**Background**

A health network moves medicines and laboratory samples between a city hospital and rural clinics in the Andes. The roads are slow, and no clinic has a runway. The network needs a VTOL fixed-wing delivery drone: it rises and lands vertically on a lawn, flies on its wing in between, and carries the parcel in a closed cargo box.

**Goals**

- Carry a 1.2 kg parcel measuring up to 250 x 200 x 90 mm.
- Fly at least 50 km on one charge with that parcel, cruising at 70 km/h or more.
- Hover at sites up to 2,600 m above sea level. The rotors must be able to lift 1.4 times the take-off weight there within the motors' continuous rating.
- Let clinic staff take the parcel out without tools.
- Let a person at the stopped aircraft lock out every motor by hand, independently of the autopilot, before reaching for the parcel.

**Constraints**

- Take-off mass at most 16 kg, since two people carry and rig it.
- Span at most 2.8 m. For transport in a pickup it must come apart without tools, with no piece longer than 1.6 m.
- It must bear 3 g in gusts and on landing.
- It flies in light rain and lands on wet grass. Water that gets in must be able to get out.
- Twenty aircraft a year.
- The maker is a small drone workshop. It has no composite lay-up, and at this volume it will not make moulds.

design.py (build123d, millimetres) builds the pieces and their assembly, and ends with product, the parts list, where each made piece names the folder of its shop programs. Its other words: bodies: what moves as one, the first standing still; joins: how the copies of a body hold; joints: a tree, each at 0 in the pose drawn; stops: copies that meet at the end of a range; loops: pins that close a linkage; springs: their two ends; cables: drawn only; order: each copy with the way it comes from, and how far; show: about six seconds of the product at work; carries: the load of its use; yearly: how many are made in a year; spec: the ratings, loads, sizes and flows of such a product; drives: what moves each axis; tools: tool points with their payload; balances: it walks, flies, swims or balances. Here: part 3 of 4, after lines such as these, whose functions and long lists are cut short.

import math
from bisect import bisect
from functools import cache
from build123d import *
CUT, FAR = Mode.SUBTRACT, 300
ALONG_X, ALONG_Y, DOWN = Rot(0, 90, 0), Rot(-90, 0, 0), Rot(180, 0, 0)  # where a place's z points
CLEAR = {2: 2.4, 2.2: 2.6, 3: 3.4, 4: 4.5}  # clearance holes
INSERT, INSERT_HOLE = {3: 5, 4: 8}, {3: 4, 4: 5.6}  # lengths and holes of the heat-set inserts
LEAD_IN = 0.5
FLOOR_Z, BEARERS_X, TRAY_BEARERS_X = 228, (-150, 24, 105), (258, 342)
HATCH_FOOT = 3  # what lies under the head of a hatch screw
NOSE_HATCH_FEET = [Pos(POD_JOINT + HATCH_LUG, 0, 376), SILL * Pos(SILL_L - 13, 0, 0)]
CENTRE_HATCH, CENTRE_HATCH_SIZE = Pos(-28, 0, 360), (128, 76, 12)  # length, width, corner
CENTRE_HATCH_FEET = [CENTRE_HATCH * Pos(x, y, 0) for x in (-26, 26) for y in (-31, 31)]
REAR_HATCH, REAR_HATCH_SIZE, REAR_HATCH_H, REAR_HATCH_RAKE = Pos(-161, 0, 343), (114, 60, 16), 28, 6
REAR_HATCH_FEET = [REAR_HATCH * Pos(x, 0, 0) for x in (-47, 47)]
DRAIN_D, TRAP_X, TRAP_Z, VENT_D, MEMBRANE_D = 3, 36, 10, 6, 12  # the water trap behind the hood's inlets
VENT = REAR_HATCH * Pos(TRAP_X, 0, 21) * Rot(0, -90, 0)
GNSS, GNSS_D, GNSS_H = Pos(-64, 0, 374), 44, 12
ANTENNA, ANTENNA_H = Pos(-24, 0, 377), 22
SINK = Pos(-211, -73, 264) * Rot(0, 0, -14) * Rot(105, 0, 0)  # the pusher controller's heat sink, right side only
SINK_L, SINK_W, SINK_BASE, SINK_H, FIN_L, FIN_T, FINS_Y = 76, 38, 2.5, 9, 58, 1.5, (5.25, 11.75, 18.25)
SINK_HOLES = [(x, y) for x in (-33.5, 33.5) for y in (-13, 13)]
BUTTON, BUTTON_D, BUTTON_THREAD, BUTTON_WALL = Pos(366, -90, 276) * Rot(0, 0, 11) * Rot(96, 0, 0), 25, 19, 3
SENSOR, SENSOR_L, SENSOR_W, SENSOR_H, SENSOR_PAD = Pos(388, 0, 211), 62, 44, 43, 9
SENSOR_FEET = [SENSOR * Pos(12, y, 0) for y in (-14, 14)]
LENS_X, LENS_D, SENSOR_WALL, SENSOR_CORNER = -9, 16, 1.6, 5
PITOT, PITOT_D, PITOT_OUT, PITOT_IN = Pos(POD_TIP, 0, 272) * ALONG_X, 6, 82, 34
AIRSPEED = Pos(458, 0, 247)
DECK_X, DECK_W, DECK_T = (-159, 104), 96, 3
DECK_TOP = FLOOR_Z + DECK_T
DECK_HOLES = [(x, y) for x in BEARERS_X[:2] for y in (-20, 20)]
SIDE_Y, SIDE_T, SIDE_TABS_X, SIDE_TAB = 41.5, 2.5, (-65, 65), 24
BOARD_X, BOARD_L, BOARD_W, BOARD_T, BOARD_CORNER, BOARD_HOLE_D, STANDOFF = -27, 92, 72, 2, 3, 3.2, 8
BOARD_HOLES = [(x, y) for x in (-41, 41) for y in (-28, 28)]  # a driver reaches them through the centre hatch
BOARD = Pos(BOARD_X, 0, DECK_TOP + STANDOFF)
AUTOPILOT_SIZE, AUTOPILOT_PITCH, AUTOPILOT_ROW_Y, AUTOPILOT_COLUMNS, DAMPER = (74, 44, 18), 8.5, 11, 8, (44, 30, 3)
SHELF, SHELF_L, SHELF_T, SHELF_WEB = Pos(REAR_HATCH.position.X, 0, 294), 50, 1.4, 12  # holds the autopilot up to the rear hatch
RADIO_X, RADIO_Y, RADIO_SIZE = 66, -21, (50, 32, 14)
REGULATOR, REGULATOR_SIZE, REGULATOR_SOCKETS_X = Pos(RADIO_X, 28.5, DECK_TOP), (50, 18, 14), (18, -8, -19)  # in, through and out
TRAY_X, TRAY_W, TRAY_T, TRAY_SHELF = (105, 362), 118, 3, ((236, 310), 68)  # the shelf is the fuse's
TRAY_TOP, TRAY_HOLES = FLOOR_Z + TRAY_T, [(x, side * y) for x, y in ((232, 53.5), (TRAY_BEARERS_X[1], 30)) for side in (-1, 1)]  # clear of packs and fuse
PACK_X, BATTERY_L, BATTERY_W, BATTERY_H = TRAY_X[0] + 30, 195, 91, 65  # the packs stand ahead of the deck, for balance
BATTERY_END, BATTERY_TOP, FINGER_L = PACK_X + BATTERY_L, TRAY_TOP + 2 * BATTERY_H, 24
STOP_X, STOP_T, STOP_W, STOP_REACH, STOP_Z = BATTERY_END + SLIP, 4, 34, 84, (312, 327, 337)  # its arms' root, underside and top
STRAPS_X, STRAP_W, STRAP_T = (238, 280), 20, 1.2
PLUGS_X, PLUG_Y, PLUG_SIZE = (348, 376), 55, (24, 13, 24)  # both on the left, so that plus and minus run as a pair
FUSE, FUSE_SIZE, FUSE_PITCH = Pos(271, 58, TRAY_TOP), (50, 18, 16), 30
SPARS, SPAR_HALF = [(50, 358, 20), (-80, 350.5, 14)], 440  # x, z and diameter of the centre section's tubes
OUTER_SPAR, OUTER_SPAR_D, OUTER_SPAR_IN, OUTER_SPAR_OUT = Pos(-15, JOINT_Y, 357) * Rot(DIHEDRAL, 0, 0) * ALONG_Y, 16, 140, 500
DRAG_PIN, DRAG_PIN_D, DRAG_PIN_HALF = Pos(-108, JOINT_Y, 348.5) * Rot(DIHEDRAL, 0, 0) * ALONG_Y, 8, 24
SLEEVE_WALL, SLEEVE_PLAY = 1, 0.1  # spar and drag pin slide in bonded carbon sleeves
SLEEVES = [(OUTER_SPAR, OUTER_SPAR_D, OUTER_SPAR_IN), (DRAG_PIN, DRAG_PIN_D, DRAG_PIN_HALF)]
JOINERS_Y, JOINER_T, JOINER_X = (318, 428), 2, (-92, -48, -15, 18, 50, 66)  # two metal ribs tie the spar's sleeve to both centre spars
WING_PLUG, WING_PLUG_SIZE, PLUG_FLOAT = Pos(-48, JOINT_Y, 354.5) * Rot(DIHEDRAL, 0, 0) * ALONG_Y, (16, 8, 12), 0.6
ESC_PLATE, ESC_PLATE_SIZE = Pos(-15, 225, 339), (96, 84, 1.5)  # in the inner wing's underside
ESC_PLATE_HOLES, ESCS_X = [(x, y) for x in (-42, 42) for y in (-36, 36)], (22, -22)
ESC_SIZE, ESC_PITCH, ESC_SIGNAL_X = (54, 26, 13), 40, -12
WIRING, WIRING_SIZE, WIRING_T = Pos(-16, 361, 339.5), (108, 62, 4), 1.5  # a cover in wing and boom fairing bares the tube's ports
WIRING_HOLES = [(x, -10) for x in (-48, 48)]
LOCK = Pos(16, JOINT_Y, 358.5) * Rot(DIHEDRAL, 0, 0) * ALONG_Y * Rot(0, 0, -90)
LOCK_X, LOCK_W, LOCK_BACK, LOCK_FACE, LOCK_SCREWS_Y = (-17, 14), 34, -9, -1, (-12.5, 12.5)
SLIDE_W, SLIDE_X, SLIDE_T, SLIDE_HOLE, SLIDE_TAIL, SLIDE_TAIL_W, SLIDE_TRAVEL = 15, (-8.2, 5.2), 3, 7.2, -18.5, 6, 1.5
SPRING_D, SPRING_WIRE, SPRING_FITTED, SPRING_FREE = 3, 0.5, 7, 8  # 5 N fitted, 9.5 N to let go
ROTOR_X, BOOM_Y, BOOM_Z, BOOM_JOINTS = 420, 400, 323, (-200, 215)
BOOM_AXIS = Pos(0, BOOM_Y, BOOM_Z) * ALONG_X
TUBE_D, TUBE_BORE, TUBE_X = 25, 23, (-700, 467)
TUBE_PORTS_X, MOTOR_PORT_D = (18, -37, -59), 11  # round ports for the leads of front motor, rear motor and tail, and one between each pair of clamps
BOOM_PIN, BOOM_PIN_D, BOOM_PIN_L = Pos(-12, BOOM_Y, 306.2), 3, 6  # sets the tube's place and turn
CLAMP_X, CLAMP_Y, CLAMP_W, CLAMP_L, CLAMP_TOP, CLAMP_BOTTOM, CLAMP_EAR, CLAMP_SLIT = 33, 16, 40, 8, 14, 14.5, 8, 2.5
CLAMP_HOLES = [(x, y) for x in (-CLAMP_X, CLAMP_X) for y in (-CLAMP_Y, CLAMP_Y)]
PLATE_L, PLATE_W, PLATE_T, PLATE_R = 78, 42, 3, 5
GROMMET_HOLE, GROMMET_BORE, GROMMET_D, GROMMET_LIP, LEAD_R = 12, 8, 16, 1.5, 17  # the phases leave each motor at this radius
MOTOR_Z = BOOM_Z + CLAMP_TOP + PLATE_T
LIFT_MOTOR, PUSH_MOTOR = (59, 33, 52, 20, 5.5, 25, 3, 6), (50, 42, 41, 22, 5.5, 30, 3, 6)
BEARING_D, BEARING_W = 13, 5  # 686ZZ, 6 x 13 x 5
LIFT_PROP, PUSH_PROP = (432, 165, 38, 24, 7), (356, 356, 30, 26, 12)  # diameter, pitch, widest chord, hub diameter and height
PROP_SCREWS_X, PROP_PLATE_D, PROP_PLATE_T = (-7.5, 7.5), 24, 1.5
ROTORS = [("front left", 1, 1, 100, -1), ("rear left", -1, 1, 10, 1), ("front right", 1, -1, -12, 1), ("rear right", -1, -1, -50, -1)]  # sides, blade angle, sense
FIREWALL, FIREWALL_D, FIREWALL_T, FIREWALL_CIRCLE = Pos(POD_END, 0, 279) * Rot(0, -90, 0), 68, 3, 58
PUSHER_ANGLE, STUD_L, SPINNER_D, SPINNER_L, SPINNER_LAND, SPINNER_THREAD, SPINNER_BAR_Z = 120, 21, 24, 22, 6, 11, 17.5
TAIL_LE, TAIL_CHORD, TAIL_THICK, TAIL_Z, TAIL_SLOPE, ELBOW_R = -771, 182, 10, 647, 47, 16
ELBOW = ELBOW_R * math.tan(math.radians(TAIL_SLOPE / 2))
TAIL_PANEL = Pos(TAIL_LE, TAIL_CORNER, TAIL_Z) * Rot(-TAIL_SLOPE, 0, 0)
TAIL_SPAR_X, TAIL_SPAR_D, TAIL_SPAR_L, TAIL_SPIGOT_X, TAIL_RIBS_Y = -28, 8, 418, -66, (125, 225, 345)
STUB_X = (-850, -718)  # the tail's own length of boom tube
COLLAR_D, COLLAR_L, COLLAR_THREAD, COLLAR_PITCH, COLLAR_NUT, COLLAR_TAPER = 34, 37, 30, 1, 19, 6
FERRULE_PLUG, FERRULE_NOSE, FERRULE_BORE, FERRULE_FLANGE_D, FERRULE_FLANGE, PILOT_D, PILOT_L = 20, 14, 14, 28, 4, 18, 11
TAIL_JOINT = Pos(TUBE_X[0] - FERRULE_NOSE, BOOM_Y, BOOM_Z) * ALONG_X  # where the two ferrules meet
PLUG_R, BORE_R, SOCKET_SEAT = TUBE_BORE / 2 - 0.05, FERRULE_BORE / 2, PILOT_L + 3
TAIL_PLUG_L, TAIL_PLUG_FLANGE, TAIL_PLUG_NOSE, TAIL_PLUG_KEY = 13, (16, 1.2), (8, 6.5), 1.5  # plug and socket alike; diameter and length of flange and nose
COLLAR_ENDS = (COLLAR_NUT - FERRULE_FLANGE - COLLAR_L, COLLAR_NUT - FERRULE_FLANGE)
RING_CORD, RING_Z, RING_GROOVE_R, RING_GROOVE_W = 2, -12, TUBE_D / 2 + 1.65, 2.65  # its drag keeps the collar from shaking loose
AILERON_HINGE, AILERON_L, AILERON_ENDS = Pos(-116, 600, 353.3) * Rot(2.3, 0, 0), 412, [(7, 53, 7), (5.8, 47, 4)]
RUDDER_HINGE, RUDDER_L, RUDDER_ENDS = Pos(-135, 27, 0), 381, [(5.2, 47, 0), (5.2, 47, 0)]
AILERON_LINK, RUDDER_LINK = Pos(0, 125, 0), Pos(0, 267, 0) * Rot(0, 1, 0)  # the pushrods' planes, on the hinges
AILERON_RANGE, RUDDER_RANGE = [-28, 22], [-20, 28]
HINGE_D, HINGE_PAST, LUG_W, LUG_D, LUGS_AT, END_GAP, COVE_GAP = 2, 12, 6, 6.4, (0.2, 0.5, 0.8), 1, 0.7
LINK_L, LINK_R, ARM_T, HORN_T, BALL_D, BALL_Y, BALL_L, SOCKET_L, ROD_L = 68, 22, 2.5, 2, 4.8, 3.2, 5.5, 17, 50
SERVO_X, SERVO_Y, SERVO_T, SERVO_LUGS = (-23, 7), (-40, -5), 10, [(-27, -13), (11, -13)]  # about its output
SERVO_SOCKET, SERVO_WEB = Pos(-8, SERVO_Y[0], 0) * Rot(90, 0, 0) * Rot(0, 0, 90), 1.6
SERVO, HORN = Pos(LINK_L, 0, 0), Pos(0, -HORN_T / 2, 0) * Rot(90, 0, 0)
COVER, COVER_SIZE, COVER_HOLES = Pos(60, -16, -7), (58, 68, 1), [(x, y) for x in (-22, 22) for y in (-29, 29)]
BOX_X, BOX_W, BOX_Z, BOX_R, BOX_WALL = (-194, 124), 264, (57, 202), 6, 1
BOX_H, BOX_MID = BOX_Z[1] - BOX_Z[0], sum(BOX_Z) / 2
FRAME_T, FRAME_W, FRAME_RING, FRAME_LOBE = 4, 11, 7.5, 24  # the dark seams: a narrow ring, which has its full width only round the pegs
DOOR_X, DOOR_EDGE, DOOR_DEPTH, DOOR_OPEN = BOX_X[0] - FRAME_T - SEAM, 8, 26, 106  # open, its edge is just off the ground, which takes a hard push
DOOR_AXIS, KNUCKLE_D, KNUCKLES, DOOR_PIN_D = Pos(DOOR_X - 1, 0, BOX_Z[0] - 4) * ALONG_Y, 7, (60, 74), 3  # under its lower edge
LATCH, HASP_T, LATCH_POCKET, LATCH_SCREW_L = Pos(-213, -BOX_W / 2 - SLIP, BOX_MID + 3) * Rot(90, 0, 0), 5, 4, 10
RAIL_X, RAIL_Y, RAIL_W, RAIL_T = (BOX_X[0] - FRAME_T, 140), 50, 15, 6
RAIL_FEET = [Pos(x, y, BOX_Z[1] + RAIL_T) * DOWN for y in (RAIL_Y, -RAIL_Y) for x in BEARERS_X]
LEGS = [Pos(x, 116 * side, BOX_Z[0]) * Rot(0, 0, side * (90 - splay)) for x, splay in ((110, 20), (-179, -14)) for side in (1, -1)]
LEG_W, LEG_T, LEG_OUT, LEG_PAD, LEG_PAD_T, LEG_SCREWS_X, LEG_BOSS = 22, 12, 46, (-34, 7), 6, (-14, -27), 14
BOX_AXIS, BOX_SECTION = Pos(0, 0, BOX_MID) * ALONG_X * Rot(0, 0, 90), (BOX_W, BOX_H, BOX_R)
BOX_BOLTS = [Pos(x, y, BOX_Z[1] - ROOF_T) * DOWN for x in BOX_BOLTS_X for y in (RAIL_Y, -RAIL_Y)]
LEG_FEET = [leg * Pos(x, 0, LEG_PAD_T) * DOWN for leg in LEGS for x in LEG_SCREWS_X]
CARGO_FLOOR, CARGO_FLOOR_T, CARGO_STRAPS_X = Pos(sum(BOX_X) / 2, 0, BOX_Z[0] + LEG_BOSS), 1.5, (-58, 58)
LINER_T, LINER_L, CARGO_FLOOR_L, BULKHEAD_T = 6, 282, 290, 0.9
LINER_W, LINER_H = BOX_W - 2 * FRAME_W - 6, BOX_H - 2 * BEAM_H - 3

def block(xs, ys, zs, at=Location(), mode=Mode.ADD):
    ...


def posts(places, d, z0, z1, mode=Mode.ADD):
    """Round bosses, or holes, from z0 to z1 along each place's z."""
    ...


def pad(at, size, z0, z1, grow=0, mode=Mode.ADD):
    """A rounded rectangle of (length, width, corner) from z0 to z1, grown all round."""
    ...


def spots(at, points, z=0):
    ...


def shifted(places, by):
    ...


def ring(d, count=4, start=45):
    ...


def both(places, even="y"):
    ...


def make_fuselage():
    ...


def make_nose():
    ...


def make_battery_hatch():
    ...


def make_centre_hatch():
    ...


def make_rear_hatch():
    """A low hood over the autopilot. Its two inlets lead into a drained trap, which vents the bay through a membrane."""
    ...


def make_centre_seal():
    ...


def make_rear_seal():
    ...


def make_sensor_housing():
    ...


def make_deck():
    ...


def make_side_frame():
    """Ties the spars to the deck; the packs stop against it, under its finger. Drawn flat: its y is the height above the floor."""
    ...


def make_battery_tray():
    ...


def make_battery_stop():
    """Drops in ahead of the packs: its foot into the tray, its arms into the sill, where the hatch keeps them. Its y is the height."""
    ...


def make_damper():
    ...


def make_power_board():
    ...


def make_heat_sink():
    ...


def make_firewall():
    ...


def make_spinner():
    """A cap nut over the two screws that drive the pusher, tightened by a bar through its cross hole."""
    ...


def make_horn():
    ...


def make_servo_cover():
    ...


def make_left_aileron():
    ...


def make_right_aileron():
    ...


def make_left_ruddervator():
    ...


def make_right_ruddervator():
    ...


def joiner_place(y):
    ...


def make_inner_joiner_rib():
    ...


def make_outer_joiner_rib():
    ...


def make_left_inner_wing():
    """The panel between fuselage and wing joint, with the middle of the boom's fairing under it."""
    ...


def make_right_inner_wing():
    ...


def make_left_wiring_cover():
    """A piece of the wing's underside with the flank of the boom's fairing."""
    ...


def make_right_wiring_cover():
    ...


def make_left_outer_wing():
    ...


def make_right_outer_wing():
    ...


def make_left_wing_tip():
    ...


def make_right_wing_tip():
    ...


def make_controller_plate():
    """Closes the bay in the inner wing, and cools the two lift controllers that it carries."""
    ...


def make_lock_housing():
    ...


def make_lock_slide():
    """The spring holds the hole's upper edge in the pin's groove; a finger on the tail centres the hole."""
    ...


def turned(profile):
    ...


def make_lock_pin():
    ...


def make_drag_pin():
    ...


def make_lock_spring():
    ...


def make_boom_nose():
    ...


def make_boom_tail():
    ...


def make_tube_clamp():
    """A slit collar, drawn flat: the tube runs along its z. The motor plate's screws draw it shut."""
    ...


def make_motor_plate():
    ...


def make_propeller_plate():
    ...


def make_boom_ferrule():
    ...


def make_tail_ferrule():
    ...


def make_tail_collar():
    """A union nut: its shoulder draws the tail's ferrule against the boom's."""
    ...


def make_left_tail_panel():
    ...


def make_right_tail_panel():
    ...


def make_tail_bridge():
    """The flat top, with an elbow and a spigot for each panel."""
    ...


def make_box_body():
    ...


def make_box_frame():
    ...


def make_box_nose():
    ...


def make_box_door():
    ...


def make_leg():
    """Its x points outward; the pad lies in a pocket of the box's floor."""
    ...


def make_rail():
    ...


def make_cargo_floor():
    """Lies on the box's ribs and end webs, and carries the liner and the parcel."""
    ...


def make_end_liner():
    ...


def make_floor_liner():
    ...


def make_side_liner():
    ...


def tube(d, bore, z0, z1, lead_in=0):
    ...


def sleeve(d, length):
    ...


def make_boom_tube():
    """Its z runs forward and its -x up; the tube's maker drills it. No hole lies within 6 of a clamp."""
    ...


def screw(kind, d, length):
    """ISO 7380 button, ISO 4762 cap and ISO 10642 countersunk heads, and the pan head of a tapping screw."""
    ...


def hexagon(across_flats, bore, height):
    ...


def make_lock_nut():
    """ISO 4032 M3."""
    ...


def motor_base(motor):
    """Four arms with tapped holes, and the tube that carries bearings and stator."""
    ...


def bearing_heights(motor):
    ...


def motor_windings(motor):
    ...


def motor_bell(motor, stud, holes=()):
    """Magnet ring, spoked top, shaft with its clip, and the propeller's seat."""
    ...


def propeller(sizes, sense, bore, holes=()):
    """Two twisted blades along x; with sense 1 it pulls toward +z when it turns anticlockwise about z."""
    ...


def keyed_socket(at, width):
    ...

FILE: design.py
def module(size, sockets=(), tapped=()):
    """A cased unit; sockets are (place on its face, width) of keyed plugs."""
    with BuildPart() as unit:
        pad(Location(), (*size[:2], 2), 0, size[2])
        chamfer(unit.edges().group_by(Axis.Z)[-1], 0.8)
        for at, width in sockets:
            keyed_socket(at, width)
        if tapped:
            posts(spots(Location(), tapped), 3, 0, 6, CUT)
    return unit.part


def autopilot_socket(column, side):
    """Columns count from the front."""
    return Pos(((AUTOPILOT_COLUMNS - 1) / 2 - column) * AUTOPILOT_PITCH, side * AUTOPILOT_ROW_Y, AUTOPILOT_SIZE[2])


def make_autopilot():
    return module(AUTOPILOT_SIZE, [(autopilot_socket(column, side), 12) for column in range(AUTOPILOT_COLUMNS) for side in (-1, 1)])


def make_controller():
    """Sockets for the supply and the phases in its ends, and for the signal in its top."""
    length, _, height = ESC_SIZE
    ends = [(Pos(side * length / 2, 0, height / 2) * Rot(0, 90 * side, 0), 18) for side in (-1, 1)]
    return module(ESC_SIZE, [*ends, (Pos(ESC_SIGNAL_X, 0, height), 8)], [(-ESC_PITCH / 2, 0), (ESC_PITCH / 2, 0)])


def make_battery():
    with BuildPart() as pack:
        block((0, BATTERY_L), (-BATTERY_W / 2, BATTERY_W / 2), (0, BATTERY_H))
        fillet(pack.edges().filter_by(Axis.X), 4)
    return pack.part


def strap(width, height):
    """A hook-and-loop strap round what stands on z = 0."""
    size, at = (width, height, 0.5), Pos(0, 0, height / 2) * ALONG_X * Rot(0, 0, 90)
    with BuildPart() as loop:
        pad(at, size, -STRAP_W / 2, STRAP_W / 2, grow=STRAP_T)
        pad(at, size, -STRAP_W / 2, STRAP_W / 2, mode=CUT)
    return loop.part


def make_gnss():
    with BuildPart() as puck:
        posts([Location()], GNSS_D, 0, GNSS_H)
        fillet(puck.edges().group_by(Axis.Z)[-1], 6)
    return puck.part


def make_antenna():
    return turned([(0, -8), (3.15, -8), (3.15, 0), (5, 0), (5, 7), (4, 9), (3.5, ANTENNA_H - 2), (2, ANTENNA_H), (0, ANTENNA_H)])


def make_pitot():
    return turned([(0, -PITOT_IN), (PITOT_D / 2, -PITOT_IN), (PITOT_D / 2, PITOT_OUT - 4), (1.4, PITOT_OUT), (0.8, PITOT_OUT), (0.8, PITOT_OUT - 10), (0, PITOT_OUT - 10)])


def make_range_finder():
    with BuildPart() as unit:
        pad(Location(), (22, 20, 2), 0, 24)
        posts([Location()], LENS_D, -6, 0)
        posts([Location()], LENS_D - 4, -6, -5, CUT)
    return unit.part


def make_button():
    r = BUTTON_THREAD / 2
    return turned([(0, -24), (r - 2, -24), (r - 2, -14), (r, -14), (r, 0), (BUTTON_D / 2, 0), (BUTTON_D / 2, 1.5), (BUTTON_D / 2 - 2, 3), (7.1, 3), (7.1, -2), (0, -2)])


def make_thumb_screw():
    """DIN 653 M3."""
    return turned([(0, -LATCH_SCREW_L), (1.15, -LATCH_SCREW_L), (1.5, 0.35 - LATCH_SCREW_L), (1.5, 0), (5.7, 0), (6, 0.3), (6, 2.2), (5.7, 2.5), (0, 2.5)])


def make_grommet():
    """For a plate that lies under z = 0."""
    bore, hole, rim = GROMMET_BORE / 2, GROMMET_HOLE / 2, GROMMET_D / 2
    low = -PLATE_T - GROMMET_LIP
    return turned([(bore, low), (rim - 1, low), (rim, -PLATE_T), (hole, -PLATE_T), (hole, 0), (rim, 0), (rim - 1, GROMMET_LIP), (bore, GROMMET_LIP)])


def make_port_grommet():
    """As it lies in the top of the boom tube, whose axis is x."""
    with BuildPart() as wall:
        add(ALONG_X * tube(TUBE_D, TUBE_BORE, -GROMMET_D, GROMMET_D))
        posts([Location()], GROMMET_HOLE, 0, TUBE_D, CUT)
    with BuildPart() as grommet:
        add(ALONG_X * tube(TUBE_D + 2 * GROMMET_LIP, TUBE_BORE - 2 * GROMMET_LIP, -GROMMET_D, GROMMET_D))
        add(tube(GROMMET_D, GROMMET_BORE, 0, TUBE_D), mode=Mode.INTERSECT)
        add(wall.part, mode=CUT)
    return grommet.part


def make_collar_ring():
    with BuildPart() as o_ring:
        Torus((TUBE_D + RING_CORD) / 2, RING_CORD / 2)
    return o_ring.part


def make_fuse():
    """A bolt-down fuse in its covered holder; the leads' lugs enter its ends, and their bolts are reached from above."""
    return module(FUSE_SIZE, [(Pos(side * FUSE_PITCH / 2, 0, FUSE_SIZE[2]), 8) for side in (-1, 1)])


def make_servo():
    """A slim wing servo that lies flat; its output is on y."""
    with BuildPart() as case:
        block(SERVO_X, SERVO_Y, (-SERVO_T / 2, SERVO_T / 2))
        fillet(case.edges().filter_by(Axis.Y), 1)
        for x, y in SERVO_LUGS:
            pad(Pos(x - math.copysign(1, x), y, 0), (8, 7, 2), -1, 1)
        posts(spots(Location(), SERVO_LUGS), CLEAR[2.2], -2, 2, CUT)
        posts([ALONG_Y], 5.1, SERVO_Y[1] - 5, 0, CUT)
        keyed_socket(SERVO_SOCKET, 8)
    return case.part


def make_servo_arm():
    """The splined output with its alloy arm, along x."""
    with BuildPart() as arm:
        with BuildSketch(Plane.XZ):
            with Locations((LINK_R / 2, 0)):
                SlotCenterToCenter(LINK_R, 6)
        extrude(amount=ARM_T)
        posts([ALONG_Y], 8, SERVO_Y[1] + 0.3, 0)
        posts([ALONG_Y], 5, SERVO_Y[1] - 4.8, 0)
        posts([Pos(LINK_R, 0, 0) * ALONG_Y], 2, -ARM_T, 0, CUT)
    return arm.part


def make_link_ball():
    with BuildPart() as ball:
        with Locations((0, 0, BALL_Y)):
            Sphere(BALL_D / 2)
        posts([Location()], 3.2, 0, BALL_L)
        block((-5, 5), (-5, 5), (BALL_L, 10), mode=CUT)
        posts([Location()], 2.1, 0, BALL_L, CUT)
    return ball.part


def make_link_socket():
    """Its eye is on z, its tapped shank along x."""
    with BuildPart() as socket:
        posts([Location()], 8, -1.3, 1.3)
        posts([ALONG_X], 5, 3.4, SOCKET_L)
        Sphere(BALL_D / 2 + 0.03, mode=CUT)
        posts([ALONG_X], 3, 7, SOCKET_L, CUT)
    return socket.part


def wing_connector(plug):
    """The socket's contacts float in its shell, so that the plug takes none of the wing's load."""
    width, height, depth = WING_PLUG_SIZE
    with BuildPart() as half:
        pad(Location(), (width, height, 1), *((0.3, depth) if plug else (-depth, -0.3)))
        pad(Location(), (width - 4, height - 4, 1), -6, 0.3, grow=0 if plug else PLUG_FLOAT, mode=Mode.ADD if plug else CUT)
    return half.part


def tail_connector(plug):
    """Each half is bonded in its ferrule, the plug with the tail fitted, which sets its key. The pilot enters first and leads them together; the socket's contacts float."""
    (flange_d, flange), (nose_d, nose) = TAIL_PLUG_FLANGE, TAIL_PLUG_NOSE
    seat, inward = (PILOT_L, -1) if plug else (SOCKET_SEAT, 1)
    play, mode = (0, Mode.ADD) if plug else (PLUG_FLOAT, CUT)
    reach, key = (PILOT_L + flange, PILOT_L + flange + nose + play), TAIL_PLUG_KEY / 2 + play
    with BuildPart() as half:
        add(tube(2 * BORE_R - 0.1, 0, seat - inward * LEAD_IN, seat + inward * TAIL_PLUG_L, LEAD_IN))
        posts([Location()], flange_d, seat, seat - inward * flange)
        posts([Location()], nose_d + 2 * play, *reach, mode)
        block((0, nose_d / 2 + key), (-key, key), reach, mode=mode)
    return half.part


# ---------------------------------------------------------------- Where the pieces stand; left before right

SIDES = ("left", "right")
BOOMS = [Pos(0, BOOM_Y, 0), Pos(0, -BOOM_Y, 0)]
MOTORS = [Pos(fore * ROTOR_X, side * BOOM_Y, MOTOR_Z) for _, fore, side, _, _ in ROTORS]
BELLS = [at * Rot(0, 0, rotor[3]) for at, rotor in zip(MOTORS, ROTORS)]
PROPS = shifted(BELLS, Pos(0, 0, LIFT_MOTOR[1]))
CLAMPS = [at * Pos(x, 0, BOOM_Z - MOTOR_Z) * ALONG_X * Rot(0, 0, 90) for at in MOTORS for x in (-CLAMP_X, CLAMP_X)]
PUSHER = FIREWALL * Pos(0, 0, FIREWALL_T)
PUSHER_BELL = PUSHER * Rot(0, 0, PUSHER_ANGLE)
SPINNER = PUSHER_BELL * Pos(0, 0, PUSH_MOTOR[1] + PUSH_PROP[4])
PROP_HOLES = [(x, 0) for x in PROP_SCREWS_X]
GROMMETS = [*(at * Pos(-rotor[1] * LEAD_R, 0, 0) for at, rotor in zip(MOTORS, ROTORS)), PUSHER * Pos(0, -LEAD_R, 0)]
PORTS = both([Pos(x, BOOM_Y, BOOM_Z) for x in TUBE_PORTS_X])
LOCKS, TAIL_JOINTS, TAIL_PANELS = both([LOCK]), both([TAIL_JOINT]), both([TAIL_PANEL])
LIFT_ESCS = both([ESC_PLATE * Pos(x, 0, ESC_PLATE_SIZE[2]) * Rot(0, 0, 90) for x in ESCS_X])
PUSH_ESC = SINK * DOWN
BATTERIES = [Pos(PACK_X, 0, TRAY_TOP + level * BATTERY_H) for level in (0, 1)]
PLUGS = [Pos(x, PLUG_Y, TRAY_TOP) for x in PLUGS_X]
AUTOPILOT, RADIO = SHELF * Pos(0, 0, DAMPER[2]), Pos(RADIO_X, RADIO_Y, DECK_TOP + DAMPER[2])
RADIO_SOCKETS = [Pos(x, 0, RADIO_SIZE[2]) for x in (-19, -10)]  # data and antenna
RANGE_FINDER = SENSOR * Pos(LENS_X, 0, SENSOR_WALL - SENSOR_H)

SURFACES = [f"{side} {kind}" for kind in ("aileron", "ruddervator") for side in SIDES]
HINGES = [*both([AILERON_HINGE]), *both([TAIL_PANEL * RUDDER_HINGE])]
LEFT_LINKS = [AILERON_HINGE * AILERON_LINK, TAIL_PANEL * RUDDER_HINGE * RUDDER_LINK]


def on_links(places, even="y"):
    """Places in a pushrod's plane, for each of the four surfaces in turn."""
    return [at for link in LEFT_LINKS for at in both([link * place for place in places], even)]


ARM = SERVO * Rot(0, 90, 0)
BALLS = [Pos(x, 0, -LINK_R) * ALONG_Y for x in (LINK_L, 0)]
SOCKETS = [BALLS[0] * Pos(0, 0, BALL_Y) * Rot(0, 0, 180), BALLS[1] * Pos(0, 0, BALL_Y)]

# Screws and inserts: what they are, and their places, with z pointing out of the work. Screws into metal take medium threadlocker
HATCH_FEET = NOSE_HATCH_FEET + CENTRE_HATCH_FEET + REAR_HATCH_FEET
PLATE_FEET = both(shifted(spots(ESC_PLATE, ESC_PLATE_HOLES, ESC_PLATE_SIZE[2]), DOWN))
WIRING_FEET = both(shifted(spots(WIRING, WIRING_HOLES, WIRING_T), DOWN))
LOCK_FEET = both([LOCK * Pos(0, y, LOCK_BACK) for y in LOCK_SCREWS_Y])

DECK_FEET, TRAY_FEET = (spots(Pos(0, 0, FLOOR_Z), holes) for holes in (DECK_HOLES, TRAY_HOLES))
SINK_FEET, FIREWALL_FEET = spots(SINK, SINK_HOLES), spots(FIREWALL, ring(FIREWALL_CIRCLE))
STANDOFFS = spots(Pos(BOARD_X, 0, DECK_TOP), BOARD_HOLES)
INSERTS = {"Hatch insert": (3, HATCH_FEET), "Deck insert": (3, DECK_FEET), "Tray insert": (3, TRAY_FEET), "Sink insert": (3, SINK_FEET),
           "Firewall insert": (3, FIREWALL_FEET), "Sensor insert": (3, SENSOR_FEET), "Bay insert": (3, PLATE_FEET), "Lock insert": (3, LOCK_FEET),
           "Wiring insert": (3, WIRING_FEET), "Leg insert": (3, LEG_FEET), "Rail insert": (4, RAIL_FEET), "Door insert": (3, [LATCH * Pos(0, 0, HASP_T)])}


def over(places, z):
    return shifted(places, Pos(0, 0, z))


SCREWS = {
    "Hatch screw": ("button", 3, 8, over(HATCH_FEET, HATCH_FOOT)),
    "Deck screw": ("button", 3, 8, over(DECK_FEET, DECK_T)),
    "Standoff screw": ("sunk", 3, 6, shifted(over(STANDOFFS, -DECK_T), DOWN)),
    "Board screw": ("button", 3, 6, over(STANDOFFS, STANDOFF + BOARD_T)),
    "Tray screw": ("sunk", 3, 8, over(TRAY_FEET, TRAY_T)),
    "Sink screw": ("button", 3, 8, over(SINK_FEET, SINK_BASE)),
    "Firewall screw": ("button", 3, 8, over(FIREWALL_FEET, FIREWALL_T)),
    "Sensor screw": ("button", 3, 14, over(SENSOR_FEET, SENSOR_PAD)),
    "Bay screw": ("button", 3, 6, over(PLATE_FEET, ESC_PLATE_SIZE[2])),
    "Wiring screw": ("button", 3, 6, over(WIRING_FEET, WIRING_T)),
    "Controller screw": ("button", 3, 6, [at * Pos(x, 0, -t) * DOWN for at, t in [*((at, ESC_PLATE_SIZE[2]) for at in LIFT_ESCS), (PUSH_ESC, SINK_BASE)] for x in (-ESC_PITCH / 2, ESC_PITCH / 2)]),
    "Lock screw": ("sunk", 3, 12, over(LOCK_FEET, LOCK_FACE - LOCK_BACK)),
    "Motor screw": ("sunk", 3, 8, [spot * DOWN for at, motor in [*((at, LIFT_MOTOR) for at in MOTORS), (PUSHER, PUSH_MOTOR)] for spot in spots(at, ring(motor[5]), -PLATE_T)]),
    "Clamp screw": ("button", 3, 25, [spot for at in MOTORS for spot in spots(at, CLAMP_HOLES)]),
    "Propeller screw": ("button", 3, 12, [at * Pos(x, 0, LIFT_PROP[4] + PROP_PLATE_T) for at in PROPS for x in PROP_SCREWS_X]),
    "Pusher screw": ("button", 3, 16, spots(SPINNER, PROP_HOLES)),
    "Servo screw": ("tapping", 2.2, 6.5, on_links(shifted(spots(SERVO, SERVO_LUGS, -1), DOWN))),
    "Cover screw": ("tapping", 2.2, 6.5, on_links(shifted(spots(COVER, COVER_HOLES, -COVER_SIZE[2] / 2), DOWN))),
    "Link screw": ("cap", 2, 8, on_links(over(BALLS, BALL_L))),
    "Rail screw": ("sunk", 4, 14, over(RAIL_FEET, RAIL_T)),
    "Box screw": ("button", 4, 10, BOX_BOLTS),
    "Leg screw": ("button", 3, 10, over(LEG_FEET, LEG_PAD_T)),
}


def put(places, piece):
    return [at * piece for at in places]


def screws(name):
    return put(SCREWS[name][3], screw(*SCREWS[name][:3]))


def inserts(name):
    d, places = INSERTS[name]
    return put(places, tube(INSERT_HOLE[d], d, -INSERT[d], 0))


if __name__ == "__main__":
    bearing, (main_spar, rear_spar) = tube(BEARING_D, LIFT_MOTOR[7], 0, BEARING_W), SPARS
    assembly = Compound(children=[
        Location() * make_fuselage(),  # Fuselage-1
        Location() * make_nose(),  # Nose-1
        Location() * make_battery_hatch(),  # Battery hatch-1
        Location() * make_centre_hatch(),  # Centre hatch-1
        Location() * make_rear_hatch(),  # Rear hatch-1
        CENTRE_HATCH * make_centre_seal(),  # Centre seal-1
        REAR_HATCH * make_rear_seal(),  # Rear seal-1
        VENT * tube(MEMBRANE_D, 0, 0, 0.3),  # Vent membrane-1
        SENSOR * make_sensor_housing(),  # Sensor housing-1
        RANGE_FINDER * make_range_finder(),  # Range finder-1
        PITOT * make_pitot(),  # Pitot tube-1
        AIRSPEED * module((24, 18, 10), [(Pos(-7, 0, 10), 9)]),  # Airspeed sensor-1
        BUTTON * make_button(),  # Safety button-1
        BUTTON * tube(14, 0, -2, 3),  # Safety button cap-1
        BUTTON * Pos(0, 0, -BUTTON_WALL - 3) * hexagon(22, BUTTON_THREAD, 3),  # Safety button nut-1
        GNSS * make_gnss(),  # Satellite receiver-1
        ANTENNA * make_antenna(),  # Antenna-1
        Pos(0, 0, FLOOR_Z) * make_deck(),  # Deck-1
        *put([Pos(0, y, 0) * Rot(90, 0, 0) for y in (SIDE_Y, -SIDE_Y)], make_side_frame()),  # Side frame
        *put(STANDOFFS, hexagon(5.5, 3, STANDOFF)),  # Standoff
        BOARD * make_power_board(),  # Power board-1
        *put(over([AUTOPILOT, RADIO], -DAMPER[2]), make_damper()),  # Damper
        AUTOPILOT * make_autopilot(),  # Autopilot-1
        RADIO * module(RADIO_SIZE, [(at, 10) for at in RADIO_SOCKETS]),  # Radio-1
        REGULATOR * module(REGULATOR_SIZE, [(Pos(x, 0, REGULATOR_SIZE[2]), 10) for x in REGULATOR_SOCKETS_X]),  # Servo regulator-1
        FUSE * make_fuse(),  # Fuse-1
        Pos(0, 0, FLOOR_Z) * make_battery_tray(),  # Battery tray-1
        *put(BATTERIES, make_battery()),  # Battery
        Pos(STOP_X, 0, 0) * ALONG_X * Rot(0, 0, 90) * make_battery_stop(),  # Battery stop-1
        *put([Pos(x, 0, FLOOR_Z) for x in STRAPS_X], strap(BATTERY_W, BATTERY_TOP - FLOOR_Z)),  # Strap
        *put(PLUGS, module(PLUG_SIZE)),  # Battery plug
        SINK * make_heat_sink(),  # Heat sink-1
        *put([*LIFT_ESCS, PUSH_ESC], make_controller()),  # Controller
        FIREWALL * make_firewall(),  # Firewall-1
        PUSHER * motor_base(PUSH_MOTOR),  # Pusher motor base-1
        PUSHER * motor_windings(PUSH_MOTOR),  # Pusher motor windings-1
        *put([PUSHER * Pos(0, 0, z) for z in bearing_heights(PUSH_MOTOR)], bearing),  # Pusher motor bearing
        PUSHER_BELL * motor_bell(PUSH_MOTOR, STUD_L, PROP_HOLES),  # Pusher motor bell-1
        SPINNER * DOWN * propeller(PUSH_PROP, -1, PUSH_MOTOR[7] + 0.05, PROP_HOLES),  # Pusher propeller-1
        SPINNER * make_spinner(),  # Spinner-1
        Pos(main_spar[0], 0, main_spar[1]) * ALONG_Y * tube(main_spar[2], main_spar[2] - 2, -SPAR_HALF, SPAR_HALF),  # Main spar-1
        Pos(rear_spar[0], 0, rear_spar[1]) * ALONG_Y * tube(rear_spar[2], rear_spar[2] - 2, -SPAR_HALF, SPAR_HALF),  # Rear spar-1
        Location() * make_left_inner_wing(),  # Left inner wing-1
        Location() * make_right_inner_wing(),  # Right inner wing-1
        *put([joiner_place(side * JOINERS_Y[0]) for side in (1, -1)], make_inner_joiner_rib()),  # Inner joiner rib
        *put([joiner_place(side * JOINERS_Y[1]) for side in (1, -1)], make_outer_joiner_rib()),  # Outer joiner rib
        *put(both([OUTER_SPAR]), sleeve(OUTER_SPAR_D, OUTER_SPAR_IN)),  # Spar sleeve
        *put(both([DRAG_PIN]), sleeve(DRAG_PIN_D, DRAG_PIN_HALF)),  # Pin sleeve
        Location() * make_left_wiring_cover(),  # Left wiring cover-1
        Location() * make_right_wiring_cover(),  # Right wiring cover-1
        *put(both([ESC_PLATE]), make_controller_plate()),  # Controller plate
        *put(LOCKS, make_lock_housing()),  # Lock housing
        *put(over(LOCKS, LOCK_BACK + 0.1), make_lock_slide()),  # Lock slide
        *put(shifted(LOCKS, Pos(SLIDE_X[1], 0, LOCK_BACK + 0.1 + SLIDE_T / 2) * ALONG_X), make_lock_spring()),  # Lock spring
        *put(LOCKS, make_lock_pin()),  # Lock pin
        *put(both([WING_PLUG]), wing_connector(False)),  # Wing socket
        *put(both([WING_PLUG]), wing_connector(True)),  # Wing plug
        Location() * make_left_outer_wing(),  # Left outer wing-1
        Location() * make_right_outer_wing(),  # Right outer wing-1
        Location() * make_left_wing_tip(),  # Left wing tip-1
        Location() * make_right_wing_tip(),  # Right wing tip-1
        *put(both([OUTER_SPAR]), tube(OUTER_SPAR_D, OUTER_SPAR_D - 2, -OUTER_SPAR_IN, OUTER_SPAR_OUT, LEAD_IN)),  # Outer spar
        *put(both([DRAG_PIN]), make_drag_pin()),  # Drag pin
        *put(both([BOOM_AXIS]), make_boom_tube()),  # Boom tube
        *put(both([BOOM_PIN]), tube(BOOM_PIN_D, 0, 0, BOOM_PIN_L, 0.3)),  # Boom pin
        *put(PORTS, make_port_grommet()),  # Port grommet
        *put(BOOMS, make_boom_nose()),  # Boom nose
        *put(BOOMS, make_boom_tail()),  # Boom tail
        *put(CLAMPS, make_tube_clamp()),  # Tube clamp
        *put(over(MOTORS, -PLATE_T), make_motor_plate()),  # Motor plate
        *put(GROMMETS, make_grommet()),  # Grommet
        *put(MOTORS, motor_base(LIFT_MOTOR)),  # Lift motor base
        *put(MOTORS, motor_windings(LIFT_MOTOR)),  # Lift motor windings
        *put([at * Pos(0, 0, z) for at in MOTORS for z in bearing_heights(LIFT_MOTOR)], bearing),  # Lift motor bearing
        *put(BELLS, motor_bell(LIFT_MOTOR, 5, PROP_HOLES)),  # Lift motor bell
        *put([PROPS[0], PROPS[3]], propeller(LIFT_PROP, -1, LIFT_MOTOR[7] + 0.05, PROP_HOLES)),  # Clockwise propeller
        *put([PROPS[1], PROPS[2]], propeller(LIFT_PROP, 1, LIFT_MOTOR[7] + 0.05, PROP_HOLES)),  # Anticlockwise propeller
        *put(over(PROPS, LIFT_PROP[4]), make_propeller_plate()),  # Propeller plate
        *put(TAIL_JOINTS, make_boom_ferrule()),  # Boom ferrule
        *put(TAIL_JOINTS, make_tail_ferrule()),  # Tail ferrule
        *put(TAIL_JOINTS, make_tail_collar()),  # Tail collar
        *put(over(TAIL_JOINTS, RING_Z), make_collar_ring()),  # Collar ring
        *put(TAIL_JOINTS, tail_connector(False)),  # Tail socket
        *put(TAIL_JOINTS, tail_connector(True)),  # Tail plug
        *put(both([BOOM_AXIS]), tube(TUBE_D, TUBE_BORE, *STUB_X)),  # Tail tube
        TAIL_PANELS[0] * make_left_tail_panel(),  # Left tail panel-1
        TAIL_PANELS[1] * make_right_tail_panel(),  # Right tail panel-1
        Pos(TAIL_LE, 0, TAIL_Z) * make_tail_bridge(),  # Tail bridge-1
        *put(both([TAIL_PANEL * Pos(TAIL_SPAR_X, ELBOW, 0) * ALONG_Y]), tube(TAIL_SPAR_D, TAIL_SPAR_D - 2, 1, TAIL_SPAR_L)),  # Tail spar
        HINGES[0] * make_left_aileron(),  # Left aileron-1
        HINGES[1] * make_right_aileron(),  # Right aileron-1
        HINGES[2] * make_left_ruddervator(),  # Left ruddervator-1
        HINGES[3] * make_right_ruddervator(),  # Right ruddervator-1
        *put(both([AILERON_HINGE * ALONG_Y]), tube(HINGE_D, 0, -HINGE_PAST, AILERON_L + HINGE_PAST)),  # Aileron hinge rod
        *put(both([TAIL_PANEL * RUDDER_HINGE * ALONG_Y]), tube(HINGE_D, 0, -HINGE_PAST, RUDDER_L + HINGE_PAST)),  # Ruddervator hinge rod
        *put(on_links([HORN], "z"), make_horn()),  # Horn
        *put(on_links([SERVO], "z"), make_servo()),  # Servo case
        *put(on_links([ARM], "z"), make_servo_arm()),  # Servo arm
        *put(on_links([COVER], "z"), make_servo_cover()),  # Servo cover
        *put(on_links(BALLS), make_link_ball()),  # Link ball
        *put(on_links(SOCKETS), make_link_socket()),  # Link socket
        *put(on_links([Pos((LINK_L + ROD_L) / 2, BALL_Y, -LINK_R) * ALONG_X]), tube(3, 0, -ROD_L, 0)),  # Pushrod
        *put(on_links(shifted(SOCKETS, Pos(SOCKET_L, 0, 0) * ALONG_X)), make_lock_nut()),  # Lock nut
        *put([Pos(0, y, BOX_Z[1]) for y in (RAIL_Y, -RAIL_Y)], make_rail()),  # Rail
        Location() * make_box_body(),  # Box body-1
        *put(over([BOX_AXIS], BOX_X[1]) + over([BOX_AXIS], BOX_X[0] - FRAME_T), make_box_frame()),  # Box frame
        Pos(BOX_X[1] + FRAME_T, 0, BOX_MID) * make_box_nose(),  # Box nose-1
        Location() * make_box_door(),  # Box door-1
        DOOR_AXIS * tube(DOOR_PIN_D, 0, 2 - KNUCKLES[1], KNUCKLES[1] - 2),  # Door pin-1
        LATCH * Pos(0, 0, LATCH_SCREW_L - LATCH_POCKET) * make_thumb_screw(),  # Door screw-1
        *put(LEGS, make_leg()),  # Leg
        CARGO_FLOOR * make_cargo_floor(),  # Cargo floor-1
        *put([CARGO_FLOOR * Pos(x, 0, 0) for x in CARGO_STRAPS_X], strap(LINER_W, CARGO_FLOOR_T + LINER_T)),  # Cargo strap
        Pos(BOX_X[1] + FRAME_T - LINER_T, 0, BOX_MID) * ALONG_X * Rot(0, 0, 90) * make_end_liner(),  # End liner-1
        *put(over([CARGO_FLOOR], CARGO_FLOOR_T) + [Pos(sum(BOX_X) / 2, 0, BOX_Z[1] - BOX_WALL - LINER_T)], make_floor_liner()),  # Floor liner
        *put(both([Pos(sum(BOX_X) / 2, BOX_W / 2 - BOX_WALL, BOX_MID) * Rot(90, 0, 0)]), make_side_liner()),  # Side liner
        *inserts("Hatch insert"),  # Hatch insert
        *inserts("Deck insert"),  # Deck insert
        *inserts("Tray insert"),  # Tray insert
        *inserts("Sink insert"),  # Sink insert
        *inserts("Firewall insert"),  # Firewall insert
        *inserts("Sensor insert"),  # Sensor insert
        *inserts("Bay insert"),  # Bay insert
        *inserts("Lock insert"),  # Lock insert
        *inserts("Wiring insert"),  # Wiring insert
        *inserts("Leg insert"),  # Leg insert
        *inserts("Rail insert"),  # Rail insert
        *inserts("Door insert"),  # Door insert
        *screws("Hatch screw"),  # Hatch screw
        *screws("Deck screw"),  # Deck screw
        *screws("Standoff screw"),  # Standoff screw
        *screws("Board screw"),  # Board screw
        *screws("Tray screw"),  # Tray screw
        *screws("Sink screw"),  # Sink screw
        *screws("Firewall screw"),  # Firewall screw
        *screws("Sensor screw"),  # Sensor screw
        *screws("Bay screw"),  # Bay screw
        *screws("Wiring screw"),  # Wiring screw
        *screws("Controller screw"),  # Controller screw
        *screws("Lock screw"),  # Lock screw
        *screws("Motor screw"),  # Motor screw
        *screws("Clamp screw"),  # Clamp screw
        *screws("Propeller screw"),  # Propeller screw
        *screws("Pusher screw"),  # Pusher screw
        *screws("Servo screw"),  # Servo screw
        *screws("Cover screw"),  # Cover screw
        *screws("Link screw"),  # Link screw
        *screws("Rail screw"),  # Rail screw
        *screws("Box screw"),  # Box screw
        *screws("Leg screw"),  # Leg screw
    ])


# ---------------------------------------------------------------- The product

def xyz(at):
    return [round(v, 4) for v in (at.position if isinstance(at, Location) else at)]


def way(at, axis="z"):
    return xyz(getattr(Plane(at), axis + "_dir"))


def copies(name, count, of=0):
    """The names of count copies: the first set of that many, or a later one."""
    return [f"{name}-{of * count + k + 1}" for k in range(count)]


def made(material, finish, **more):
    return {"material": material, "finish": finish, **more}


def bought(name, material, finish, grams, **more):
    return {"bought": name, "material": material, "finish": finish, "grams": grams, **more}


def thread(d, pitch, start, end, male=False):
    return {"male": male, "d": d, "pitch": pitch, "from": list(start), "to": list(end)}


def carbon(d, bore, length, more=""):
    name = f"roll-wrapped carbon tube {d} x {bore} x {length}{more}" if bore else f"pultruded carbon rod {d} x {length}"
    return bought(name, "carbon fibre", "#1b1b1e plastic", round(1.55e-3 * math.pi / 4 * (d * d - bore * bore) * length, 1))


def outrunner(title, name, motor, grams, *stud):
    feet = [thread(3, 0.5, (x, y, 0), (x, y, motor[4])) for x, y in ring(motor[5])]
    bell_threads = [*(thread(3, 0.5, (x, y, motor[1]), (x, y, motor[1] - 4)) for x, y in PROP_HOLES), *stud]
    return {f"{title} base": bought(name, "aluminium", "black anodised", grams[0], threads=feet),
            f"{title} windings": bought(name, "copper on silicon steel", "copper", grams[1]),
            f"{title} bell": bought(name, "aluminium and steel", "black anodised", grams[2], threads=bell_threads),
            f"{title} bearing": bought(name, "bearing steel", "steel", 2.7)}


WHITE, ORANGE, BLACK = "#f1f4f1 paint", "#e8620c paint", "#17171a plastic"
ALLOY, LAMINATE = "aluminium 6061-T6", "phenolic laminate"
SHELLS = ["Fuselage", "Nose", "Battery hatch", "Centre hatch", "Boom nose", "Boom tail", "Tail bridge",
          *[f"{side.title()} {piece}" for piece in ("inner wing", "wiring cover", "outer wing", "wing tip", "aileron", "tail panel", "ruddervator") for side in SIDES]]
MADE = {
    **{name: made("PA12", WHITE) for name in SHELLS},
    **{name: made("PA12", ORANGE) for name in ("Rear hatch", "Sensor housing", "Box body", "Box nose", "Box door")},
    "Leg": made("PA12", BLACK),
    **{name: made(LAMINATE, BLACK) for name in ("Deck", "Side frame", "Battery tray", "Battery stop")},
    "Cargo floor": made("plywood", "birch"),
    "Box frame": made(LAMINATE, "#3a1410 plastic"),
    "Servo cover": made("ASA", "#f1f4f1 plastic"),
    **{name: made("foam", "dark grey foam") for name in ("Damper", "Centre seal", "Rear seal", "Floor liner", "Side liner", "End liner")},
    **{name: made(ALLOY, "black anodised") for name in ("Heat sink", "Firewall", "Spinner", "Lock housing", "Tube clamp", "Propeller plate", "Tail ferrule", "Rail")},
    **{name: made(ALLOY, WHITE) for name in ("Motor plate", "Horn")},
    **{name: made(ALLOY, "anodised aluminium") for name in ("Controller plate", "Inner joiner rib", "Outer joiner rib", "Drag pin")},
    "Boom ferrule": made(ALLOY, "black anodised", threads=[thread(COLLAR_THREAD, COLLAR_PITCH, (0, 0, 0), (0, 0, FERRULE_NOSE), True)]),
    "Tail collar": made(ALLOY, "black anodised", threads=[thread(COLLAR_THREAD, COLLAR_PITCH, (0, 0, COLLAR_ENDS[1]), (0, 0, -1))]),
    "Lock pin": made("stainless steel 303", "stainless steel"),
    "Lock slide": made("stainless steel 304", "stainless steel"),
    "Lock spring": made("stainless steel 304", "stainless steel"),
    "Power board": made("FR4", "green"),
}
SERVO_NAME = "digital wing servo 30 x 10 x 35, metal gears 300:1, ball bearing, potentiometer, alloy arm, 0.8 N m at 7.4 V"
BUTTON_NAME = "sealed latching push button 19 mm, lit, 5 V 2 A"
STANDARD = {"button": "ISO7380 M", "cap": "ISO4762 M", "sunk": "ISO10642 M", "tapping": "TAPPING "}
BOUGHT = {
    **outrunner("Lift motor", "brushless outrunner motor 5220, 240 KV, 12S, 40 A continuous and 48 A peak, two 686ZZ bearings", LIFT_MOTOR, (45, 171, 108)),
    **outrunner("Pusher motor", "brushless outrunner motor 4122, 230 KV, 12S, 40 A, two 686ZZ bearings", PUSH_MOTOR, (40, 150, 110),
                thread(6, 1, (0, 0, PUSH_MOTOR[1] + STUD_L), (0, 0, PUSH_MOTOR[1] + 8), True)),
    "Clockwise propeller": bought("carbon propeller 17 x 6.5, clockwise, rated 10000 rpm", "carbon fibre", "#2a2c30 plastic", 32),
    "Anticlockwise propeller": bought("carbon propeller 17 x 6.5, anticlockwise, rated 10000 rpm", "carbon fibre", "#2a2c30 plastic", 32),
    "Pusher propeller": bought("carbon pusher propeller 14 x 14", "carbon fibre", BLACK, 30),
    "Controller": bought("sensorless brushless speed controller 60 A, 12S, with electric brake, 5 V enable input and keyed sockets", "aluminium", "black anodised", 58,
                         threads=[thread(3, 0.5, (x, 0, 0), (x, 0, 6)) for x in (-ESC_PITCH / 2, ESC_PITCH / 2)]),
    "Battery": bought("lithium polymer pack 6S 22.2 V 16 Ah 15 C, with balancing and protection board and thermistor", "lithium polymer", "#2b3440 plastic", 2150),
    "Strap": bought("hook-and-loop battery strap 20 x 600", "fabric", "red fabric", 9, flexible=True),
    "Cargo strap": bought("hook-and-loop strap 20 x 800", "fabric", "black fabric", 11, flexible=True),
    "Battery plug": bought("keyed anti-spark plug and socket, 200 A continuous and 300 A for 10 s, snap-in contacts for 6 AWG", "PA6", "yellow plastic", 30),

    "Fuse": bought("MIDI fuse 200 A 58 V in a covered holder, with a 7.5 A blade fuse on its input stud", "PA6-GF30", BLACK, 26),
    "Servo regulator": bought("servo regulator, 12S to 7.4 V, two stages in parallel, 10 A continuous and 20 A peak, current limited", "aluminium", "aluminium", 30),
    "Grommet": bought("rubber grommet for a 12 mm hole, 12 x 8, 3 mm panel, flange 16", "rubber", "black rubber", 0.7, flexible=True),
    "Port grommet": bought("rubber grommet for a 12 mm hole, 12 x 8, 1 mm panel, flange 16", "rubber", "black rubber", 0.6, flexible=True),
    "Vent membrane": bought(f"self-adhesive waterproof vent membrane {MEMBRANE_D} mm on a polyester carrier", "polyester", "white plastic", 0.1),
    "Collar ring": {"bought": f"ORING {TUBE_D}x{RING_CORD}"},
    "Autopilot": bought("autopilot with three inertial units, two barometers and sixteen keyed sockets, 5 V 2.5 W", "aluminium", "dark grey paint", 85),
    "Radio": bought("command and telemetry radio 900 MHz, 5 V 2 W", "aluminium", "aluminium", 28),
    "Antenna": bought("stub antenna 900 MHz with bulkhead SMA", "TPE", "#4a3a38 plastic", 7),
    "Satellite receiver": bought("satellite receiver with compass, 5 V 0.3 W", "ASA", "#4a3432 plastic", 24),
    "Airspeed sensor": bought("differential pressure sensor, 5 V 0.02 W", "PBT", BLACK, 5),
    "Pitot tube": bought("pitot-static tube 6 x 116", "aluminium", "#e4e6e2 paint", 6),
    "Range finder": bought("laser range finder 100 m, 5 V 0.5 W", "aluminium", BLACK, 20),
    "Safety button": bought(BUTTON_NAME, "aluminium", "#2f3a38 paint", 9, threads=[thread(BUTTON_THREAD, 1, (0, 0, -14), (0, 0, 0), True)]),
    "Safety button cap": bought(BUTTON_NAME, "aluminium", "aluminium", 1),
    "Safety button nut": bought("panel nut M19x1", "brass", "nickel", 3, threads=[thread(BUTTON_THREAD, 1, (0, 0, 0), (0, 0, 3))]),
    "Standoff": bought("hexagon standoff M3 x 8, tapped through", "aluminium", "aluminium", 0.4, threads=[thread(3, 0.5, (0, 0, 0), (0, 0, STANDOFF))]),
    "Servo case": bought(SERVO_NAME, "aluminium", "black anodised", 24),
    "Servo arm": bought(SERVO_NAME, "aluminium", "aluminium", 3, threads=[thread(2, 0.4, (LINK_R, 0, 0), (LINK_R, -ARM_T, 0))]),
    "Link socket": bought("ball link M3, ball 4.8 with a 2 mm bore", "PA6-GF30", "#d8dad6 plastic", 0.5, threads=[thread(3, 0.5, (SOCKET_L, 0, 0), (7, 0, 0))]),
    "Link ball": bought("ball link M3, ball 4.8 with a 2 mm bore", "brass", "nickel", 0.4),
    "Pushrod": {"bought": f"ROD M3x{ROD_L}"},
    "Lock nut": {"bought": "ISO4032 M3"},
    "Wing socket": bought("keyed blind-mate panel socket with floating contacts, 3 poles, 5 A", "PBT", BLACK, 2),
    "Wing plug": bought("keyed panel plug, 3 poles, 5 A", "PBT", BLACK, 2),
    "Tail socket": bought("keyed blind-mate flanged socket with floating contacts, 3 poles, 4 A", "PBT", BLACK, 4),
    "Tail plug": bought("keyed blind-mate flanged plug, 3 poles, 4 A", "PBT", BLACK, 4),
    "Main spar": carbon(SPARS[0][2], SPARS[0][2] - 2, 2 * SPAR_HALF),
    "Rear spar": carbon(SPARS[1][2], SPARS[1][2] - 2, 2 * SPAR_HALF),
    "Outer spar": carbon(OUTER_SPAR_D, OUTER_SPAR_D - 2, OUTER_SPAR_IN + OUTER_SPAR_OUT),
    **{name: carbon(d + 2 * SLEEVE_WALL, d + SLEEVE_PLAY, length) for name, (_, d, length) in zip(("Spar sleeve", "Pin sleeve"), SLEEVES)},
    "Boom pin": {"bought": f"ISO2338 {BOOM_PIN_D}x{BOOM_PIN_L}"},
    "Boom tube": carbon(TUBE_D, TUBE_BORE, TUBE_X[1] - TUBE_X[0], ", drilled for five leads and a pin"),
    "Tail tube": carbon(TUBE_D, TUBE_BORE, STUB_X[1] - STUB_X[0]),
    "Tail spar": carbon(TAIL_SPAR_D, TAIL_SPAR_D - 2, TAIL_SPAR_L - 1),
    "Aileron hinge rod": carbon(HINGE_D, 0, AILERON_L + 2 * HINGE_PAST),
    "Ruddervator hinge rod": carbon(HINGE_D, 0, RUDDER_L + 2 * HINGE_PAST),
    "Door pin": bought(f"stainless rod {DOOR_PIN_D} x {2 * KNUCKLES[1] - 4}", "stainless steel 304", "stainless steel", 8),
    "Door screw": bought("knurled thumb screw M3 x 10, low, head 12 x 2.5, with locking patch", "stainless steel", "black", 2.6, threads=[thread(3, 0.5, (0, 0, 0), (0, 0, -LATCH_SCREW_L), True)]),
    **{name: {"bought": f"INSERT M{d}x{INSERT[d]}"} for name, (d, _) in INSERTS.items() if d == 3},
    "Rail insert": bought(f"knurled heat-set insert M4 x {INSERT[4]} for a {INSERT_HOLE[4]} hole", "brass", "brass", 1, threads=[thread(4, 0.7, (0, 0, 0), (0, 0, -INSERT[4]))]),
    **{name: {"bought": f"{STANDARD[kind]}{d}x{length}"} for name, (kind, d, length, _) in SCREWS.items()},
}

# ---- What moves
bodies, joints, loops, drives, stops, springs = {"frame": ["Fuselage-1"]}, [], [], [], [], []
LIFT_PROPS = ["Clockwise propeller-1", "Anticlockwise propeller-1", "Anticlockwise propeller-2", "Clockwise propeller-2"]


def hinge(name, on, at, axis, **more):
    joints.append({"name": name, "type": "hinge", "on": on, "moves": name, "at": xyz(at), "axis": axis, **more})


# The lift rotors are driven directly; each controller holds its motor to the peak torque and the top speed
for k, (corner, *_) in enumerate(ROTORS):
    name = f"{corner} rotor"
    bodies[name] = [f"Lift motor bell-{k + 1}", LIFT_PROPS[k], f"Propeller plate-{k + 1}", *copies("Propeller screw", 2, k)]
    hinge(name, "frame", MOTORS[k], [0, 0, 1])
    drives.append({"joint": name, "by": [f"Lift motor base-{k + 1}", f"Lift motor bell-{k + 1}"], "rated": 1.55, "peak": 1.85, "speed": 9200 * 6})
bodies["pusher"] = ["Pusher motor bell-1", "Pusher propeller-1", *copies("Pusher screw", 2), "Spinner-1"]
hinge("pusher", "frame", PUSHER, way(PUSHER))  # anticlockwise from behind, which tightens the spinner
drives.append({"joint": "pusher", "by": ["Pusher motor base-1", "Pusher motor bell-1"], "rated": 0.9, "peak": 1.5, "speed": 8000 * 6})

for k, name in enumerate(SURFACES):  # a positive angle raises the trailing edge; arm, pushrod and horn are a parallelogram
    n, axis = k + 1, [v * (1, -1)[k % 2] for v in way(on_links(BALLS[:1])[k])]
    bodies[name] = [f"{name.capitalize()}-1", f"Horn-{n}", f"Link ball-{2 * n}", f"Link screw-{2 * n}"]
    bodies[f"{name} servo"] = [f"Servo arm-{n}", f"Link ball-{2 * n - 1}", f"Link screw-{2 * n - 1}"]
    bodies[f"{name} pushrod"] = [f"Pushrod-{n}", *copies("Link socket", 2, k), *copies("Lock nut", 2, k)]
    hinge(name, "frame", HINGES[k], axis, range=(AILERON_RANGE, RUDDER_RANGE)[k // 2])
    hinge(f"{name} servo", "frame", on_links([SERVO])[k], axis)
    hinge(f"{name} pushrod", name, on_links(SOCKETS[1:])[k], axis)
    loops.append({"between": [f"{name} pushrod", f"{name} servo"], "at": xyz(on_links(SOCKETS[:1])[k]), "axis": axis})
    drives.append({"joint": name, "by": [f"Servo case-{n}", f"Servo arm-{n}"], "rated": 0.4, "peak": 0.8, "speed": 460})

for n, (side, lock) in enumerate(zip(SIDES, LOCKS), 1):
    name, seat = f"{side} wing lock", LOCK_BACK + 0.1 + SLIDE_T / 2
    bodies[name] = [f"Lock slide-{n}"]
    joints.append({"name": name, "type": "slide", "on": "frame", "moves": name, "at": xyz(lock), "axis": way(lock, "x"), "range": [0, SLIDE_TRAVEL]})
    stops += [{"joint": name, "at": at, "between": [f"Lock slide-{n}", f"Lock housing-{n}"]} for at in (0, SLIDE_TRAVEL)]
    springs.append({"copy": f"Lock spring-{n}", "from": [name, xyz(lock * Pos(SLIDE_X[1], 0, seat))], "to": ["frame", xyz(lock * Pos(SLIDE_X[1] + SPRING_FITTED, 0, seat))]})

DOOR_SCREW_OUT, DOOR_SCREW_OFF = 9 * 360, 19 * 360  # clear of the door, and out of its insert
bodies["door"], bodies["door screw"] = ["Box door-1"], ["Door screw-1"]
joints.append({"name": "door screw", "type": "screw", "on": "frame", "moves": "door screw", "at": xyz(LATCH), "axis": way(LATCH), "pitch": 0.5,
               "range": [0, DOOR_SCREW_OFF], "comes_out": True})
hinge("door", "frame", DOOR_AXIS, [0, -1, 0], range=[0, DOOR_OPEN], after={"door screw": DOOR_SCREW_OUT}, holds_by=["Door screw-1", "Box door-1"])
stops.append({"joint": "door", "at": DOOR_OPEN, "between": ["Box door-1", "Box body-1"]})

# ---- What holds together
joins = []


def join(how, piece, *others):
    joins.extend([piece, other, how] for other in others)


join("glue", "Fuselage-1", "Nose-1", "Main spar-1", "Rear spar-1", "Left inner wing-1", "Right inner wing-1")
join("glue", "Nose-1", "Pitot tube-1", "Airspeed sensor-1")
join("glue", "Sensor housing-1", "Range finder-1")
join("glue", "Centre hatch-1", "Satellite receiver-1", "Antenna-1")
join("glue", "Fuselage-1", "Centre seal-1", "Rear seal-1", "Damper-1")
join("glue", "Rear hatch-1", "Vent membrane-1")
join("glue", "Deck-1", *copies("Side frame", 2), "Damper-2", "Servo regulator-1")
join("glue", "Damper-1", "Autopilot-1")  # the dampers are adhesive foam, and peel off
join("glue", "Damper-2", "Radio-1")
join("glue", "Battery tray-1", *copies("Battery plug", 2), "Fuse-1")
for n in (1, 2):
    join("tie", f"Strap-{n}", "Battery-1", "Battery-2")
    join("tie", f"Cargo strap-{n}", "Cargo floor-1")
join("glue", "Box body-1", *copies("Box frame", 2), "Door pin-1", "Cargo floor-1", "Floor liner-2", *copies("Side liner", 2))
join("glue", "Cargo floor-1", "Floor liner-1")
join("glue", "Box nose-1", "End liner-1")
join("glue", "Box frame-1", "Box nose-1")
join("press", "Fuselage-1", "Hatch insert-1", *copies("Hatch insert", 8)[2:], *copies("Deck insert", 4), *copies("Sink insert", 4), *copies("Firewall insert", 4), *copies("Rail insert", 6))
join("press", "Nose-1", "Hatch insert-2", *copies("Tray insert", 4))
join("press", "Sensor housing-1", *copies("Sensor insert", 2))
join("press", "Box body-1", *copies("Leg insert", 8), "Door insert-1")
for k, side in enumerate(("Left", "Right")):
    n = k + 1
    join("glue", f"Side frame-{n}", "Main spar-1", "Rear spar-1")
    join("glue", f"{side} inner wing-1", "Main spar-1", "Rear spar-1", f"Spar sleeve-{n}", f"Pin sleeve-{n}", f"Boom tube-{n}", f"Boom pin-{n}", f"Wing socket-{n}")
    for rib in ("Inner", "Outer"):
        join("glue", f"{rib} joiner rib-{n}", f"{side} inner wing-1", "Main spar-1", "Rear spar-1", f"Spar sleeve-{n}")
    join("press", f"{side} inner wing-1", *copies("Bay insert", 4, k), *copies("Lock insert", 2, k), *copies("Wiring insert", 2, k))
    join("glue", f"{side} outer wing-1", f"Outer spar-{n}", f"Drag pin-{n}", f"Lock pin-{n}", f"Wing plug-{n}", f"{side} wing tip-1", f"Aileron hinge rod-{n}")
    join("glue", f"Boom tube-{n}", f"Boom nose-{n}", f"Boom tail-{n}", f"Boom ferrule-{n}")
    join("clamp", f"Boom tube-{n}", *copies("Tube clamp", 4, k))
    join("glue", f"Boom ferrule-{n}", f"Tail socket-{n}")
    join("glue", f"Tail ferrule-{n}", f"Tail tube-{n}", f"Tail plug-{n}")
    join("glue", f"{side} tail panel-1", f"Tail tube-{n}", f"Tail spar-{n}", f"Ruddervator hinge rod-{n}", "Tail bridge-1")
for k, name in enumerate(SURFACES):
    join("glue", f"{name.capitalize()}-1", f"Horn-{k + 1}")

# ---- Order of assembly
UP, UNDER, AHEAD, BEHIND = [0, 0, 1], [0, 0, -1], [1, 0, 0], [-1, 0, 0]


def step(names, source=None, travel=None, **more):
    return {"put": [names] if isinstance(names, str) else names, **({"from": source, "travel": travel} if source else {}), **more}


def times(vector, factor):
    return [v * factor for v in vector]


def driven(name, count=None, of=0):
    """Steps that drive a set of screws or inserts home, those that point the same way together."""
    places, ways = (SCREWS.get(name) or INSERTS[name])[-1], {}
    count = count or len(places)
    for copy, at in zip(copies(name, count, of), places[of * count:]):
        ways.setdefault(tuple(way(at)), []).append(copy)
    return [step(names, list(source), SCREWS[name][2] + 4 if name in SCREWS else 10) for source, names in ways.items()]
